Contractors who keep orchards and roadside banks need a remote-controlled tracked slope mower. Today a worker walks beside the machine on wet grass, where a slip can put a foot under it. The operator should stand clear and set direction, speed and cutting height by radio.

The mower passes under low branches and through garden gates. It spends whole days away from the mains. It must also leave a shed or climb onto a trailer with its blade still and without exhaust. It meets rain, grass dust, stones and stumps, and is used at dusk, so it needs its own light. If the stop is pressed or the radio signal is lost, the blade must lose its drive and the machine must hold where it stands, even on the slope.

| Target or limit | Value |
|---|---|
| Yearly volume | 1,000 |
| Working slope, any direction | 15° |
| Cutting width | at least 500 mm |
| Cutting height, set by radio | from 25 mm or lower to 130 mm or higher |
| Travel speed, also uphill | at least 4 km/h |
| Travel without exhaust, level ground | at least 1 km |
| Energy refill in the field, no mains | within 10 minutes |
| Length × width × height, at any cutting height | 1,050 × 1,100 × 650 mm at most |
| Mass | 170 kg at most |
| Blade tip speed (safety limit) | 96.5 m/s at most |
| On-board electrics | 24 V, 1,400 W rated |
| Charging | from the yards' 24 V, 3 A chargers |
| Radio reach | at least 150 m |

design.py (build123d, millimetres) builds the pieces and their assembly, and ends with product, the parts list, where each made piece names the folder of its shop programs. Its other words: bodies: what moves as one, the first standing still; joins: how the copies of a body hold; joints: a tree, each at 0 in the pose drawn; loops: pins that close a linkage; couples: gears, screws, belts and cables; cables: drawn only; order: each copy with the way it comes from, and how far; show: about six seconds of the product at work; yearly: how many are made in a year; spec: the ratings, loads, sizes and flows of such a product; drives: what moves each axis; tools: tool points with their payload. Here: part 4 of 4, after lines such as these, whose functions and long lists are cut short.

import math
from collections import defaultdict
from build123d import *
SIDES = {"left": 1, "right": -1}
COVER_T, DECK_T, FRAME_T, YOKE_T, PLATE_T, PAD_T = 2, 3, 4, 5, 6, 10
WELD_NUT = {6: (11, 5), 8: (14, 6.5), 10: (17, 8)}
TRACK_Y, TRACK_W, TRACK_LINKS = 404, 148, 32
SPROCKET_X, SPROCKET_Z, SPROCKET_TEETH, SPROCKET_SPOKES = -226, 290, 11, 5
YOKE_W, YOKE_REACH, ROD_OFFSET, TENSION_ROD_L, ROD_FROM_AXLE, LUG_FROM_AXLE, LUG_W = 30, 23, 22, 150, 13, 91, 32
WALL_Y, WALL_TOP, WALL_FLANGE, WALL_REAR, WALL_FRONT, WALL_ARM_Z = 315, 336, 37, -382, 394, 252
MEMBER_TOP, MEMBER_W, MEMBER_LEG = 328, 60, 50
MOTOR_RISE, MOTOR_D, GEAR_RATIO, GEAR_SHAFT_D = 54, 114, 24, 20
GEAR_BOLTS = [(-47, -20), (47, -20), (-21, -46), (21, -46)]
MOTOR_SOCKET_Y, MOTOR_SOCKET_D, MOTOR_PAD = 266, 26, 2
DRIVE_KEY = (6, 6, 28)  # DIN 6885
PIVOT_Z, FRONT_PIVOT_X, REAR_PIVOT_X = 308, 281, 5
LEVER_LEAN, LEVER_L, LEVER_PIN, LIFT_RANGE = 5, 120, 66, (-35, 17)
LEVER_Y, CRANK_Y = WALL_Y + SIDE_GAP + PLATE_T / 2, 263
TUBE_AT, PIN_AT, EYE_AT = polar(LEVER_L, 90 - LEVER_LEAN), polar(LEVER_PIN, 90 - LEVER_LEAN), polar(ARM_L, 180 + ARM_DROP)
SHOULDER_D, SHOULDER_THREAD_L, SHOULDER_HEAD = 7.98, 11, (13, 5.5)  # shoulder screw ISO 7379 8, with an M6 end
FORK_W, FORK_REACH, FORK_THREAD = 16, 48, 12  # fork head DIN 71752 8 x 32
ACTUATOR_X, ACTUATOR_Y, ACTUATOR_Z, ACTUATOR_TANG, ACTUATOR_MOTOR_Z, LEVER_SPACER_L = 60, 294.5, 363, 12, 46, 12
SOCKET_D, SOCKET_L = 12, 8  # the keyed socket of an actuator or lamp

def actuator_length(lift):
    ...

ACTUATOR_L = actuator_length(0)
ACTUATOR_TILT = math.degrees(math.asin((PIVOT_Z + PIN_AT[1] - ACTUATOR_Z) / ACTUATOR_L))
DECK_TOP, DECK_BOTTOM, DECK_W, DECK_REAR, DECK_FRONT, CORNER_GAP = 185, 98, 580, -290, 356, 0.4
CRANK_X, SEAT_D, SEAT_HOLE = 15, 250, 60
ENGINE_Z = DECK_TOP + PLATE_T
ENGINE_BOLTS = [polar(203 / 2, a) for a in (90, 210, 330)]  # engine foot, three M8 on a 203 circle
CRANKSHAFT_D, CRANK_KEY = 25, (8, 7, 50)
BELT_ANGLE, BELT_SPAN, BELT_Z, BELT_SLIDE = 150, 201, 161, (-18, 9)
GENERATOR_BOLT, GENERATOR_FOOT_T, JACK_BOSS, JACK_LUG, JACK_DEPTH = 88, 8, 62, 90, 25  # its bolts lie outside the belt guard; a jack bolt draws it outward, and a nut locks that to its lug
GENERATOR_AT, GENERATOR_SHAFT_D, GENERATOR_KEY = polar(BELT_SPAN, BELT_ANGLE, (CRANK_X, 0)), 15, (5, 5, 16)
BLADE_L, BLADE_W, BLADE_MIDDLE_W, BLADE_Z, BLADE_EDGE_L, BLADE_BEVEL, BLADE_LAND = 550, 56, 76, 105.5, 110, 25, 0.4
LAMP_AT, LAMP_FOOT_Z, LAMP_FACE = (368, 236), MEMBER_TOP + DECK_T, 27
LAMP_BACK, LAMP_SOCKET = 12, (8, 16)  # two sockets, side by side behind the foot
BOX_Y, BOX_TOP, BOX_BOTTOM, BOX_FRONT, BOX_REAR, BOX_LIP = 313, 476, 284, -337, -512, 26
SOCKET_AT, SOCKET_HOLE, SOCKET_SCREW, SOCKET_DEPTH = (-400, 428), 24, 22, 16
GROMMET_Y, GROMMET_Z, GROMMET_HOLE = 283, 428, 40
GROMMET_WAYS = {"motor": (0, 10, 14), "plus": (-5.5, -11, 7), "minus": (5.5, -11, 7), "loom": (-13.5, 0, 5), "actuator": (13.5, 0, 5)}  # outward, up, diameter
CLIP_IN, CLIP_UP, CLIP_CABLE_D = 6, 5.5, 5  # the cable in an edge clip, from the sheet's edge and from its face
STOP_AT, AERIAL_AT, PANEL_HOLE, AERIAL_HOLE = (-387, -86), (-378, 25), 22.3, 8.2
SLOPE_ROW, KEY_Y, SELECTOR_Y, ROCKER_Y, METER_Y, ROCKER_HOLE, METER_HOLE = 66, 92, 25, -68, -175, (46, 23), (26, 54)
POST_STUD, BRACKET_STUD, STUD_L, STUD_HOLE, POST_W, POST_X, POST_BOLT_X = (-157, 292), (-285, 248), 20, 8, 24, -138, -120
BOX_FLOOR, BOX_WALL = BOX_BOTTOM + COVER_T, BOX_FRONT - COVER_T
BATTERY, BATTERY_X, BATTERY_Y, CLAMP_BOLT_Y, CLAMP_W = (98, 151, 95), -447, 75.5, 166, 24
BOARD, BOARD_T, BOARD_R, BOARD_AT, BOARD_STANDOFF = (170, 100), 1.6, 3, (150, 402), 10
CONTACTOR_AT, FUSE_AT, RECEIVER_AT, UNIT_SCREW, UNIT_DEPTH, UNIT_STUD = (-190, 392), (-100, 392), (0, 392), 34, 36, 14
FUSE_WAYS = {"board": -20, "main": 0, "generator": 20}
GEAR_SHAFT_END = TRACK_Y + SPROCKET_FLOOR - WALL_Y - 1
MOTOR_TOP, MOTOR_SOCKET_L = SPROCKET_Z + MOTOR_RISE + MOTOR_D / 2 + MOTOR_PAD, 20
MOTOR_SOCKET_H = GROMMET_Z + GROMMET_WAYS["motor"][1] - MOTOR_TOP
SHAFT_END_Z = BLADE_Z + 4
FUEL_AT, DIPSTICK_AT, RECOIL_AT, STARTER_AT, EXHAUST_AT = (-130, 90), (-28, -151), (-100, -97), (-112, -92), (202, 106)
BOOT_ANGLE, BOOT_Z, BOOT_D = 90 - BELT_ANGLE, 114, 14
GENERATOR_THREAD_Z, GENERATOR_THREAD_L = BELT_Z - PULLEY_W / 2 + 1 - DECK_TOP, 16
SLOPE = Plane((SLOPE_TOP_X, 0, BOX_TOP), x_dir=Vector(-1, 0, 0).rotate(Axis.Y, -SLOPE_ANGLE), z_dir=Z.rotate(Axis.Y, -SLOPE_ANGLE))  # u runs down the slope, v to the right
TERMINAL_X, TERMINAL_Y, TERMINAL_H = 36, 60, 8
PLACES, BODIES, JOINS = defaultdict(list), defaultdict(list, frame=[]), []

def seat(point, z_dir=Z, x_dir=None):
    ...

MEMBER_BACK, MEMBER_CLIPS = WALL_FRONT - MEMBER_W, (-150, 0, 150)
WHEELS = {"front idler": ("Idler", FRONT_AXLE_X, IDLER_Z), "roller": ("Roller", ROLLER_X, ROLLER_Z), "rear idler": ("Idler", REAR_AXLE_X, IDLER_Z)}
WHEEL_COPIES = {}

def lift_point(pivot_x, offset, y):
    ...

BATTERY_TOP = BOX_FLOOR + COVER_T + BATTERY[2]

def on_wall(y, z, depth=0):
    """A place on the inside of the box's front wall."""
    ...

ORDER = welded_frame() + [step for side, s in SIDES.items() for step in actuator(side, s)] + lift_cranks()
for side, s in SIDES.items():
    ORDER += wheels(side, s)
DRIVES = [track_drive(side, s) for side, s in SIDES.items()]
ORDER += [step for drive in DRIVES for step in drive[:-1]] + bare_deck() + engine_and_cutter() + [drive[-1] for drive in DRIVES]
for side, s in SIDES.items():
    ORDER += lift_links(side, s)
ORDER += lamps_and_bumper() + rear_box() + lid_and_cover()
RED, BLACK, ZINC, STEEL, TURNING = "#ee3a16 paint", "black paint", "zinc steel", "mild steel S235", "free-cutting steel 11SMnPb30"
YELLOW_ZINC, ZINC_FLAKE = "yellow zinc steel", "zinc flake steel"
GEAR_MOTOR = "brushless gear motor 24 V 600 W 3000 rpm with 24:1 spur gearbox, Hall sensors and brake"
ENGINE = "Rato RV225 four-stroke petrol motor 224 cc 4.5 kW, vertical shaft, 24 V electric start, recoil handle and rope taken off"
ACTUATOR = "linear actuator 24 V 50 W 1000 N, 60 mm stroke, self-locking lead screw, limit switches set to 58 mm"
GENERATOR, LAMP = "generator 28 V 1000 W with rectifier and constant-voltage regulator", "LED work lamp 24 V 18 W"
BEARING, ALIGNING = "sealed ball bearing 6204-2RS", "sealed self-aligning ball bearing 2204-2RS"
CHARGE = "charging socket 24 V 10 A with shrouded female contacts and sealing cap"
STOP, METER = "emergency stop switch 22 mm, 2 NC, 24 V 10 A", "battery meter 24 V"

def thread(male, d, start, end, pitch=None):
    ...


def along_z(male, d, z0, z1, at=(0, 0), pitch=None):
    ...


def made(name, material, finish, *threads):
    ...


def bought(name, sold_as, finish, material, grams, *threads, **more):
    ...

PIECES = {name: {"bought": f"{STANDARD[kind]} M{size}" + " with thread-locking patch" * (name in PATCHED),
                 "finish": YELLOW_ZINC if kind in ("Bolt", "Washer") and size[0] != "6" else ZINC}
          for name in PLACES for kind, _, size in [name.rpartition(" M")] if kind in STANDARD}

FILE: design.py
for entry in (
    *(made(name, STEEL, RED) for name in ("Left wall", "Right wall", "Front member", "Rear member", "Cross tie", "Cross tie cap", "Track beam", "Support pad", "Tension lug", "Actuator lug",
                                          "Pivot boss", "Left hood", "Right hood", "Box body", "Left box end", "Right box end", "Box lid", "Top cover", "Cover bracket", "Battery tray")),
    *(made(name, STEEL, BLACK) for name in ("Bumper", "Tension yoke", "Sprocket support", "Support stub", "Lever", "Front crank", "Rear crank", "Cross tube", "Deck", "Engine seat",
                                            "Deck hanger", "Belt guard", "Pulley guard", "Cover post", "Flap strip")),
    {"Generator lug": made("Tension lug", STEEL, BLACK)["Tension lug"]},
    *(made(name, STEEL, ZINC) for name in ("Battery clamp", "Clamp spacer")),
    *(made(name, TURNING, ZINC) for name in ("Axle", "Axle spacer", "Lever spacer", "Bumper spacer", "Front pivot pin", "Rear pivot pin", "Hanger pin", "Tie rod", "Engine pulley", "Generator pulley")),
    made("Blade hub", "steel C45", ZINC), made("Blade", "alloy steel 42CrMo4", BLACK), *(made(name, "alloy steel 42CrMo4", ZINC) for name in ("Shaft washer", "Blade washer")),
    made("Idler", "cast iron", BLACK), made("Roller", "cast iron", BLACK),
    made("Sprocket", "ductile iron", BLACK), made("Front skirt", "rubber NR", "black rubber"), made("Rear flap", "rubber NR", "black rubber"), made("Control board", "FR4", "green plastic"),
    bought("Track", "rubber track belt 148 x 60 x 32 with steel cords", "#262626 rubber", "rubber", 8500),
    bought("Belt", "cogged V-belt XPZ 630", "black rubber", "rubber", 40),
    bought("Gear case", GEAR_MOTOR, "aluminium", "aluminium", 1500, *(along_z(False, 8, 0, 16, bolt) for bolt in GEAR_BOLTS)),
    bought("Gear output", GEAR_MOTOR, "steel", "steel", 900, along_z(False, 10, GEAR_SHAFT_END, GEAR_SHAFT_END - 20)),
    bought("Drive motor", GEAR_MOTOR, BLACK, "steel", 1900), bought("Drive rotor", GEAR_MOTOR, "steel", "steel", 1000),
    bought("Motor end shield", GEAR_MOTOR, "aluminium", "aluminium", 200), bought("Motor brake", GEAR_MOTOR, BLACK, "steel", 500), bought("Motor socket", GEAR_MOTOR, "black plastic", "PA6", 50),
    bought("Actuator body", ACTUATOR, "aluminium", "aluminium", 550), bought("Actuator motor", ACTUATOR, BLACK, "steel", 350), bought("Actuator rod", ACTUATOR, "chrome", "steel", 200),
    bought("Engine block", ENGINE, "#6d6f72 paint", "aluminium", 10300, *(along_z(False, 8, 0, 16, bolt) for bolt in ENGINE_BOLTS)),
    bought("Crankshaft", ENGINE, "steel", "steel", 1050, along_z(False, 10, SHAFT_END_Z - ENGINE_Z, SHAFT_END_Z - ENGINE_Z + 28)),
    bought("Engine tank", ENGINE, "#1c1c1e plastic", "HDPE", 1700), bought("Engine cowl", ENGINE, "#242427 plastic", "PP", 330), bought("Engine medallion", ENGINE, "#f0b82d plastic", "ABS", 15),
    bought("Engine starter", ENGINE, "grey paint", "steel", 1100), bought("Silencer", ENGINE, BLACK, "steel", 950), bought("Air filter", ENGINE, "black plastic", "PP", 380),
    bought("Valve cover", ENGINE, ZINC, "steel", 150), bought("Dipstick", ENGINE, "#f5b51c plastic", "PA6", 25),
    bought("Exhaust flange", ENGINE, ZINC, "steel", 80), bought("Engine throttle", ENGINE, ZINC, "steel", 90),
    bought("Generator", GENERATOR, "aluminium", "aluminium", 2900, thread(False, 10, (JACK_BOSS, 0, ROD_OFFSET), (JACK_BOSS - JACK_DEPTH, 0, ROD_OFFSET))),
    bought("Generator cap", GENERATOR, "black plastic", "PA6", 150), bought("Generator boot", GENERATOR, "#d01820 rubber", "rubber", 6),
    bought("Generator shaft", GENERATOR, "steel", "steel", 370, along_z(True, 10, GENERATOR_THREAD_Z, GENERATOR_THREAD_Z - GENERATOR_THREAD_L)),
    bought("Lamp", LAMP, BLACK, "aluminium", 260, along_z(False, 8, 0, 16)), bought("Lamp lens", LAMP, "white plastic", "PC", 45),
    bought("Battery", "high-rate AGM lead-acid battery 12 V 12 Ah, 180 A for 5 s", "black plastic", "ABS", 3900),
    bought("Motor driver", "brushless motor driver 24 V 60 A with Hall input and brake output", "aluminium", "aluminium", 380),
    bought("Contactor", "sealed DC contactor 24 V 200 A", "black plastic", "PA6", 350), bought("Fuse holder", "three-way fuse holder with 125 A, 50 A and 15 A fuses", "black plastic", "PA6", 140),
    bought("Receiver", "radio receiver 2.4 GHz, 6 channels, 5 V, with fail-safe", "black plastic", "ABS", 15),
    bought("Aerial", "aerial 2.4 GHz", "black plastic", "ABS", 20, along_z(True, 8, 0, -14)),
    bought("Stop switch", STOP, "yellow plastic", "PA6", 40, along_z(True, 22, 0, -14, pitch=1)), bought("Stop button", STOP, "#d01820 plastic", "PA6", 12),
    bought("Key switch", "key switch 22 mm 24 V 10 A, OFF-ON, key free at OFF only", "black plastic", "zinc", 70, along_z(True, 22, 0, -14, pitch=1)),
    bought("Selector", "rotary main switch 22 mm 24 V 10 A", "black plastic", "PA6", 40, along_z(True, 22, 0, -14, pitch=1)),
    bought("Panel nut", "panel nut M22 x 1", "black plastic", "PA6", 2, along_z(False, 22, 0, 5, pitch=1)),
    bought("Lamp switch", "rocker switch 24 V 10 A", "black plastic", "PA6", 25), bought("Battery meter", METER, "black plastic", "ABS", 25),
    bought("Meter display", METER, "#6f9f4a plastic", "glass", 2), bought("Charge socket", CHARGE, "black plastic", "PA6", 15), bought("Socket cap", CHARGE, "black rubber", "rubber", 4),
    *(bought(name, f"ribbed tube plug {size}", "black plastic", "LDPE", grams, flexible=True)
      for name, size, grams in (("Tube plug", "22 x 2", 2), ("Bumper plug", "40 x 20 x 2", 3))),
    bought("Grommet", f"slit multi-hole rubber grommet {GROMMET_HOLE}, for five cables", "black rubber", "rubber", 8),
    *(bought(name, f"edge clip for {t} mm sheet, with cable tie", "black plastic", "PA6", 1) for name, t in (("Wall clip", FRAME_T), ("Member clip", DECK_T))),
    bought("Foam pad", "self-adhesive EPDM foam pad 100 x 24 x 10", "black rubber", "foam", 3),
    *(bought(f"Shoulder screw M6x{length}", f"shoulder screw ISO 7379 8 x {length}, M6, class 12.9, zinc flake ISO 10683", ZINC_FLAKE, "steel", round(7 + 0.4 * length),
             along_z(True, 6, -length, -length - SHOULDER_THREAD_L))
      for length in (FORK_W, 25, 70)),
    bought("Fork head", "fork head DIN 71752 8 x 32", YELLOW_ZINC, "steel", 55, thread(False, 8, (FORK_REACH, 0, 0), (32, 0, 0))),
    bought("Pivot bush", "plain bush 16 x 18 x 15, bronze", "bronze", "bronze", 7), bought("Eye bush", "plain bush 16 x 18, bronze, cut to 6 long", "bronze", "bronze", 2.8),
    bought("Shim pack", "shim washers DIN 988 16 x 22, stacked to suit", ZINC, "steel", 3.5), bought("Heavy washer M8", "hardened washer DIN 6340 8.4 x 23 x 4", YELLOW_ZINC, "steel", 11),
    bought("Circlip", "circlip DIN 472 47 x 1.75", "blackened steel", "spring steel", 7, flexible=True),
    *(bought(name, "parallel key DIN 6885 {} x {} x {}".format(*size), "steel", "steel", round(math.prod(size) * 0.0075))
      for name, size in (("Drive key", DRIVE_KEY), ("Crank key", CRANK_KEY), ("Generator key", GENERATOR_KEY))),
    *(bought(f"{name} M{d}", f"weld nut DIN 929 M{d}", finish, "steel", {6: 3, 8: 6, 10: 10}[d], along_z(False, d, 0, WELD_NUT[d][1]))
      for name, d, finish in (("Weld nut", 6, RED), ("Weld nut", 8, RED), ("Weld nut", 10, RED), ("Deck weld nut", 8, BLACK), ("Crank weld nut", 10, BLACK))),
    bought("Bearing inner ring", BEARING, "steel", "steel", 35), bought("Bearing outer ring", BEARING, "steel", "steel", 71),
    bought("Aligning bearing inner ring", ALIGNING, "steel", "steel", 48), bought("Aligning bearing outer ring", ALIGNING, "steel", "steel", 92),
    {"Tension rod": {"bought": f"ROD M10x{TENSION_ROD_L}", "finish": ZINC},
     "Stud M6": {"bought": f"STUD M6x{STUD_L}"}, "Standoff M3": {"bought": f"STANDOFF M3x{BOARD_STANDOFF}"}},
):
    PIECES.update(entry)


def hinge(name, on, at, axis=(0, 1, 0), **more):
    return {"name": name, "type": "hinge", "on": on, "moves": name, "at": list(at), "axis": list(axis), **more}


BACK_RANGE = [-LIFT_RANGE[1], -LIFT_RANGE[0]]
STROKE = [round(actuator_length(lift) - ACTUATOR_L, 2) for lift in LIFT_RANGE]
JOINTS = [hinge("lever", "frame", (FRONT_PIVOT_X, 0, PIVOT_Z), range=list(LIFT_RANGE), holds_by=["Actuator body-1", "Actuator rod-1"]),
          hinge("deck", "lever", lift_point(FRONT_PIVOT_X, EYE_AT, 0), range=BACK_RANGE),
          hinge("blade", "deck", (CRANK_X, 0, BLADE_Z), (0, 0, -1)), hinge("generator", "deck", (*GENERATOR_AT, BELT_Z), (0, 0, -1))]
LOOPS, DRIVE_LIST = [], [{"joint": "blade", "by": ["Engine block-1", "Crankshaft-1"], "rated": 13, "peak": 14, "speed": 3200 * 6}]
COUPLES = [{"follows": "generator", "drive": "blade", "between": ["Generator pulley-1", "Engine pulley-1"], "belt": "Belt-1"}]
for k, (side, s) in enumerate(SIDES.items(), 1):
    JOINTS += [
        hinge(f"{side} sprocket", "frame", (SPROCKET_X, s * TRACK_Y, SPROCKET_Z)),
        hinge(f"{side} rotor", "frame", (SPROCKET_X, s * (WALL_Y - 50), SPROCKET_Z + MOTOR_RISE)),
        *(hinge(f"{side} {name}", "frame", (x, s * TRACK_Y, z)) for name, (_, x, z) in WHEELS.items()),
        hinge(f"{side} rear crank", "frame", (REAR_PIVOT_X, s * CRANK_Y, PIVOT_Z), range=list(LIFT_RANGE)),
        hinge(f"{side} tie rod", "lever", lift_point(FRONT_PIVOT_X, PIN_AT, s * CRANK_Y), range=BACK_RANGE),
        hinge(f"{side} actuator", "frame", (ACTUATOR_X, s * ACTUATOR_Y, ACTUATOR_Z), range=[-0.2, 2.2]),
        {"name": f"{side} ram", "type": "slide", "on": f"{side} actuator", "moves": f"{side} ram", "at": list(lift_point(FRONT_PIVOT_X, PIN_AT, s * ACTUATOR_Y)),
         "axis": [math.cos(math.radians(ACTUATOR_TILT)), 0, math.sin(math.radians(ACTUATOR_TILT))], "range": STROKE}]
    LOOPS += [{"between": bodies, "at": list(at), "axis": [0, 1, 0]} for bodies, at in (
        ([f"{side} ram", "lever"], lift_point(FRONT_PIVOT_X, PIN_AT, s * ACTUATOR_Y)),
        ([f"{side} tie rod", f"{side} rear crank"], lift_point(REAR_PIVOT_X, PIN_AT, s * CRANK_Y)),
        (["deck", f"{side} rear crank"], lift_point(REAR_PIVOT_X, EYE_AT, s * CRANK_Y)))]
    COUPLES.append({"follows": f"{side} rotor", "drive": f"{side} sprocket", "ratio": GEAR_RATIO, "between": [f"Drive rotor-{k}", f"Gear output-{k}"], "unit": True})
    COUPLES += [{"follows": f"{side} {name}", "drive": f"{side} sprocket", "between": [WHEEL_COPIES[f"{side} {name}"], f"Sprocket-{k}"], "belt": f"Track-{k}"} for name in WHEELS]
    # 600 W at 3000 rpm is 1.9 N m; through 24:1 at 85% that is 39 N m at 125 rpm, or 5 km/h on 11 teeth of 60 mm; the driver's 60 A is twice the motor's rating
    DRIVE_LIST += [{"joint": f"{side} sprocket", "by": [f"Drive motor-{k}", f"Drive rotor-{k}"], "rated": 38, "peak": 75, "speed": 750, "brake": True},
                   # The actuator has no brake: its lead screw locks itself
                   {"joint": f"{side} ram", "by": [f"Actuator body-{k}", f"Actuator rod-{k}"], "rated": 1000, "peak": 1500, "speed": 10, "brake": True}]


def cable(d, finish, *corners):
    """A cable through corners (x, y, z) on the frame or (x, y, z, body), each bent to a little over three diameters."""
    spots, bodies = [Vector(*c[:3]) for c in corners], [c[3] if len(c) > 3 else "frame" for c in corners]
    ways = [(b - a).normalized() for a, b in zip(spots, spots[1:])]
    through = [(bodies[0], spots[0], ways[0])]
    for body, spot, before, after in zip(bodies[1:], spots[1:], ways, ways[1:]):
        reach = 3.4 * d * math.tan(math.acos(min(before.dot(after), 1)) / 2)
        through += [(body, spot - before * reach, before), (body, spot + after * reach, after)] if reach > 1 else [(body, spot, after)]
    through.append((bodies[-1], spots[-1], ways[-1]))
    return {"d": d, "finish": finish, "through": [[body, [round(v, 2) for v in spot], [round(v, 4) for v in way]] for body, spot, way in through]}


# The board's plugs, u and v on the board
PLUGS = {"supply": (66, -38), "charge": (50, -38), "left actuator": (-66, -38), "right actuator": (-48, -38), "lamps": (-30, -38), "engine": (-13, -38), "panel": (30, -38),
         "stop": (66, 38), "contactor": (48, 38), "receiver": (20, 38), "right driver": (-16, 38), "left driver": (-40, 38)}


def plug(name, out):
    """The first two corners of a lead that leaves a plug of the board and turns at x = out."""
    y, z = BOARD_AT[0] - PLUGS[name][0], BOARD_AT[1] + PLUGS[name][1]
    return on_wall(y, z, BOARD_STANDOFF - COVER_T + BOARD_T), (out, y, z)


def entry(way, s, x):
    """A place at x on the line of one of the grommet's holes."""
    u, v, _ = GROMMET_WAYS[way]
    return (x, s * (GROMMET_Y + u), GROMMET_Z + v)


def clipped(x, s, up):
    """A place at x on the line of the edge clips."""
    return (x, s * (WALL_Y - WALL_FLANGE + CLIP_IN), WALL_TOP - FRAME_T / 2 + up * (FRAME_T / 2 + CLIP_UP))


def behind(y, depth, down=0):
    """A place behind the control panel."""
    return tuple(SLOPE.from_local_coords((SLOPE_ROW + down, -y, -depth)))


def lamp_socket(side, x=LAMP_AT[0] - LAMP_BACK - SOCKET_L):
    """A place at x on the line of the left lamp's outer (1) or inner (-1) socket."""
    return (x, LAMP_AT[1] + side * LAMP_SOCKET[0], LAMP_FOOT_Z + LAMP_SOCKET[1])


def stud(y, up=0, d=0):
    """A place on a stud of the fuse holder or contactor; a lead of diameter d lies across it."""
    return on_wall(y, FUSE_AT[1] + up, UNIT_DEPTH + 8 + d / 2)


def pole(y, d, off=(0, 0)):
    """Where a lead of diameter d lies on a battery's pole."""
    return (POLE_X + off[0], y + off[1], BATTERY_TOP + TERMINAL_H + d / 2)


PLUS, MINUS, LOOM = "red plastic", "black plastic", "black rubber"
MAIN, POWER, MOTOR_LOOM = 8.5, 7, GROMMET_WAYS["motor"][2]  # 16 mm2; 10 mm2; three 6 mm2 phases with seven signal wires
POLE_X, INNER_POLE, OUTER_POLE, DRIVER_TOP = BATTERY_X + TERMINAL_X, BATTERY_Y - TERMINAL_Y, BATTERY_Y + TERMINAL_Y, BOX_FLOOR + 46
LAMP_LINK = [lamp_socket(-1), lamp_socket(-1, 324), (324, 228, 264), (342, 200, 264), (MEMBER_BACK + DECK_T + CLIP_UP, 172, MEMBER_TOP - MEMBER_LEG + CLIP_IN)]
SOLENOID_X, BOOT_X, BOOT_Y = CRANK_X + STARTER_AT[0] - 22, GENERATOR_AT[0] - BOOT_D / 2, GENERATOR_AT[1] + 70
FUSE_IN, FUSE_OUT, CONTACTOR_IN, CONTACTOR_OUT = (y + e * UNIT_STUD for y in (FUSE_AT[0], CONTACTOR_AT[0]) for e in (1, -1))

# Rails
#   24 V battery rail: two 12 V 12 Ah batteries in series, 16 mm2 to the fuse holder, whose three fuses all start at the battery.
#   125 A fuse, 16 mm2: the starter (10 mm2) and the 200 A contactor; behind that, each motor driver has 10 mm2 for its 30 A rated and 60 A peak.
#   50 A fuse, 10 mm2: the generator (28 V, 36 A), which stays on the battery if the main fuse blows.
#   15 A fuse, 1.5 mm2: the board, with its own 10 A fuse and surge clamp; the charging socket feeds it through a diode.
#   24 V control rail: behind the key's ON contact and the main selector; actuators, lamps, meter. Key off drops everything and earths the ignition.
#   24 V stop rail: the control rail behind the stop button; it feeds the contactor's coil, all relay coils and the starter's solenoid, by a relay,
#     so the button cuts the drives, sets their brakes, stops the lift, earths the ignition and bars the starter.
#   5 V, 0.5 A: from the board's converter, for its controller and the receiver.
#   Minus: drivers, board, generator and engine each have a lead of their own to the battery, so the pivots carry no current.
# Loads and inputs
#   Each track motor with its Hall sensors and brake: its driver, through one loom; the driver's speed, direction and brake lines: the board.
#   Actuators: two reversing relays on the board; their limit switches are inside them. Lamps: the rocker switch.
#   Starter: its solenoid, which only a relay on the board works, by radio. Ignition: a relay's break contact.
# A loom is drawn as one cable, and lugs and plug housings are left out
CABLES = [
    cable(MAIN, MINUS, pole(INNER_POLE, MAIN), pole(-INNER_POLE, MAIN)),
    cable(MAIN, PLUS, pole(-OUTER_POLE, MAIN), stud(FUSE_IN, 3, MAIN)),
    cable(MAIN, PLUS, stud(FUSE_OUT, FUSE_WAYS["main"], MAIN), stud(CONTACTOR_IN, 0, MAIN)),
    cable(POWER, PLUS, stud(CONTACTOR_OUT, -2), (-412, -222, 390), (-412, -222, DRIVER_TOP)),
    cable(POWER, PLUS, stud(CONTACTOR_OUT, 3), (-424, CONTACTOR_OUT, 413), (-424, 232, 413), (-424, 232, DRIVER_TOP)),
    cable(POWER, MINUS, pole(OUTER_POLE, POWER), pole(220, POWER), (POLE_X, 220, DRIVER_TOP)),
    cable(POWER, MINUS, pole(OUTER_POLE, POWER, (-4, 0)), (-430, 110, 400), (-430, -200, 400), (-424, -236, 400), (-424, -236, DRIVER_TOP)),
    cable(4, LOOM, *plug("supply", -386), (-386, -60, 364), stud(FUSE_OUT, FUSE_WAYS["board"], 4)),
    cable(3, MINUS, on_wall(BOARD_AT[0] - PLUGS["supply"][0] + 5, BOARD_AT[1] + PLUGS["supply"][1], BOARD_STANDOFF - COVER_T + BOARD_T), (-378, 89, 364), (-378, 89, 388), (-400, 112, 388),
          (POLE_X + 4.2, OUTER_POLE - 4.2, 388)),
    cable(3, LOOM, *plug("contactor", -364), (-364, 102, 464), (-355, -60, 464), (-355, CONTACTOR_AT[0], 464), (-355, CONTACTOR_AT[0], CONTACTOR_AT[1] + 28)),
    cable(4, LOOM, *plug("receiver", -376), (-376, 50, 428), (-347, 10, 436), (-347, 10, RECEIVER_AT[1] + 17)),
    cable(4, LOOM, *plug("left driver", -418), (-418, 246, 430), (-418, 246, DRIVER_TOP)),
    cable(4, LOOM, *plug("right driver", -410), (-410, -246, 440), (-412, -246, DRIVER_TOP)),
    cable(4, LOOM, *plug("charge", -393), (-393, 135, 335), (-393, 270, 335), (SOCKET_AT[0], 305, 345), (SOCKET_AT[0], 305, SOCKET_AT[1] - SOCKET_HOLE / 2 + 0.2)),
    # the lid's three leads: each lies in a service loop, so that the lid lifts clear and their plugs can be reached
    cable(3, LOOM, *plug("stop", -368), (-368, 50, 453), (-368, -255, 453), (-392, -255, 453), (-392, -150, 453), (STOP_AT[0], -125, 438), (STOP_AT[0], STOP_AT[1] - 11, 438)),
    cable(2, LOOM, (*AERIAL_AT, BOX_TOP - 14), (*AERIAL_AT, 445), (-361, -20, 445), (-361, -178, 445), (-345, -178, 445), (-345, -12, 445), (-345, -12, RECEIVER_AT[1] + 17)),
    cable(7, LOOM, *plug("panel", -384), (-384, 120, 426), (-444, 150, 426), (-444, 285, 385), (-496, 285, 385), (-496, 200, 385), behind(KEY_Y + 50, 26), behind(KEY_Y + 11, 26)),
    cable(3, LOOM, behind(KEY_Y - 6, 36), behind(KEY_Y - 6, 47), behind(SELECTOR_Y + 5, 47), behind(SELECTOR_Y + 5, 36)),
    cable(3, LOOM, behind(SELECTOR_Y - 5, 36), behind(SELECTOR_Y - 5, 47), behind(ROCKER_Y + 5, 47), behind(ROCKER_Y + 5, 24)),
    cable(3, LOOM, behind(ROCKER_Y - 5, 24), behind(ROCKER_Y - 5, 40), behind(METER_Y, 40), behind(METER_Y, 16)),
    # lamps: down behind the left motor, under it and along the flange; then inside the front member, out of the silencer's heat
    cable(5, LOOM, *plug("lamps", -378), (-378, 190, 400), (-372, 235, 428), entry("loom", 1, -362), entry("loom", 1, -312), (-312, 268, 257), (-270, 292, 257), (-150, 292, 257), clipped(-85, 1, -1),
          clipped(322, 1, -1), (322, 258, 330), lamp_socket(1, 326), lamp_socket(1)),
    cable(5, LOOM, *LAMP_LINK, *((x, -y, z) for x, y, z in reversed(LAMP_LINK))),
    # generator, starter, engine's earth and engine's loom, each with a loop for the lift
    cable(POWER, PLUS, stud(FUSE_OUT, FUSE_WAYS["generator"], POWER), (-398, -70, 412), (-398, 205, 412), entry("plus", 1, -372), entry("plus", 1, -290), (-290, BOOT_Y, 417), (-288, BOOT_Y, 345),
          (-250, BOOT_Y, DECK_TOP + BOOT_Z, "deck"), (BOOT_X, BOOT_Y, DECK_TOP + BOOT_Z, "deck")),
    cable(POWER, MINUS, pole(OUTER_POLE, POWER, (4, 0)), (-388, 190, 390), (-378, 288.5, 366), entry("minus", 1, -368), entry("minus", 1, -276), (-276, GENERATOR_AT[1], 417), (-275, GENERATOR_AT[1], 330),
          (-246, GENERATOR_AT[1], 270, "deck"), (GENERATOR_AT[0] - 47, GENERATOR_AT[1], 270, "deck")),
    cable(POWER, PLUS, stud(CONTACTOR_IN, 4, POWER), (-388, -215, 420), entry("plus", -1, -384), entry("plus", -1, -290), (-290, -140, 417), (-270, -140, 340), (-190, -140, 292, "deck"),
          (SOLENOID_X, -140, 292, "deck")),
    cable(POWER, MINUS, pole(OUTER_POLE, POWER, (0, -4)), (-412, 90, 404), (-412, -130, 404), (-404, -200, 421), (-400, -240, 406), entry("minus", -1, -390), entry("minus", -1, -276), (-276, STARTER_AT[1], 417),
          (-262, STARTER_AT[1], 330), (-190, STARTER_AT[1], 272, "deck"), (CRANK_X + STARTER_AT[0] - 30, STARTER_AT[1], 272, "deck")),
    cable(5, LOOM, *plug("engine", -384), (-382, 130, 350), (-382, -234, 350), (-366, -234, 428), entry("loom", -1, -362), entry("loom", -1, -305), (-305, -128, 428), (-270, -128, 355),
          (-190, -128, 306, "deck"), (SOLENOID_X, -128, 306, "deck")),
]
for side, s in SIDES.items():
    socket = (SPROCKET_X - MOTOR_SOCKET_L, s * MOTOR_SOCKET_Y, MOTOR_TOP + MOTOR_SOCKET_H)
    CABLES.append(cable(MOTOR_LOOM, LOOM, (-418, s * 274, DRIVER_TOP), entry("motor", s, -418), entry("motor", s, -318), (socket[0] - 14, *socket[1:]), socket))
    inside = [(-368, 250, 356), (-362, 300, 360)] if s > 0 else [(-372, 170, 348), (-372, -245, 348), (-362, -300, 360)]
    tail = [(*(seat((ACTUATOR_X, s * ACTUATOR_Y, ACTUATOR_Z)) * Rot(0, -ACTUATOR_TILT, 0) * Pos(x, 0, ACTUATOR_MOTOR_Z)).position, f"{side} actuator") for x in (-42, 18 - SOCKET_L)]
    CABLES.append(cable(5, LOOM, *plug(f"{side} actuator", -368 if s > 0 else -372), *inside, entry("actuator", s, -360), entry("actuator", s, -212), (-165, s * 274, 412), (-118, s * 274, 412),
                        clipped(-92, s, 1), clipped(-28, s, 1), *tail))

# The operator's handset is left out
product = {
    "name": "Remote-controlled tracked slope mower",
    "yearly": 1000,
    "pieces": PIECES,
    "bodies": dict(BODIES),
    "joins": JOINS,
    "joints": JOINTS,
    "loops": LOOPS,
    "couples": COUPLES,
    "drives": DRIVE_LIST,
    "tools": [{"on": "Blade-1", "at": [CRANK_X, 0, BLADE_Z], "payload_kg": 0}],
    "cables": CABLES,
    "order": ORDER,
    "show": [{"light": True, "seconds": 0.5},
             {"move": {"lever": LIFT_RANGE[1], "blade": 720}, "seconds": 1.2},
             {"move": {"lever": -12, "blade": 2160}, "seconds": 1.5},
             {"move": {"left sprocket": 360, "right sprocket": 360, "blade": 5040}, "seconds": 2, "steady": True},
             {"move": {"left sprocket": 180, "right sprocket": 540, "lever": 0, "blade": 6480}, "seconds": 1.3, "steady": True}],
    "spec": {"grams": 150000, "size": [946, 972, 546], "volts": 24, "watts": 1400},
}
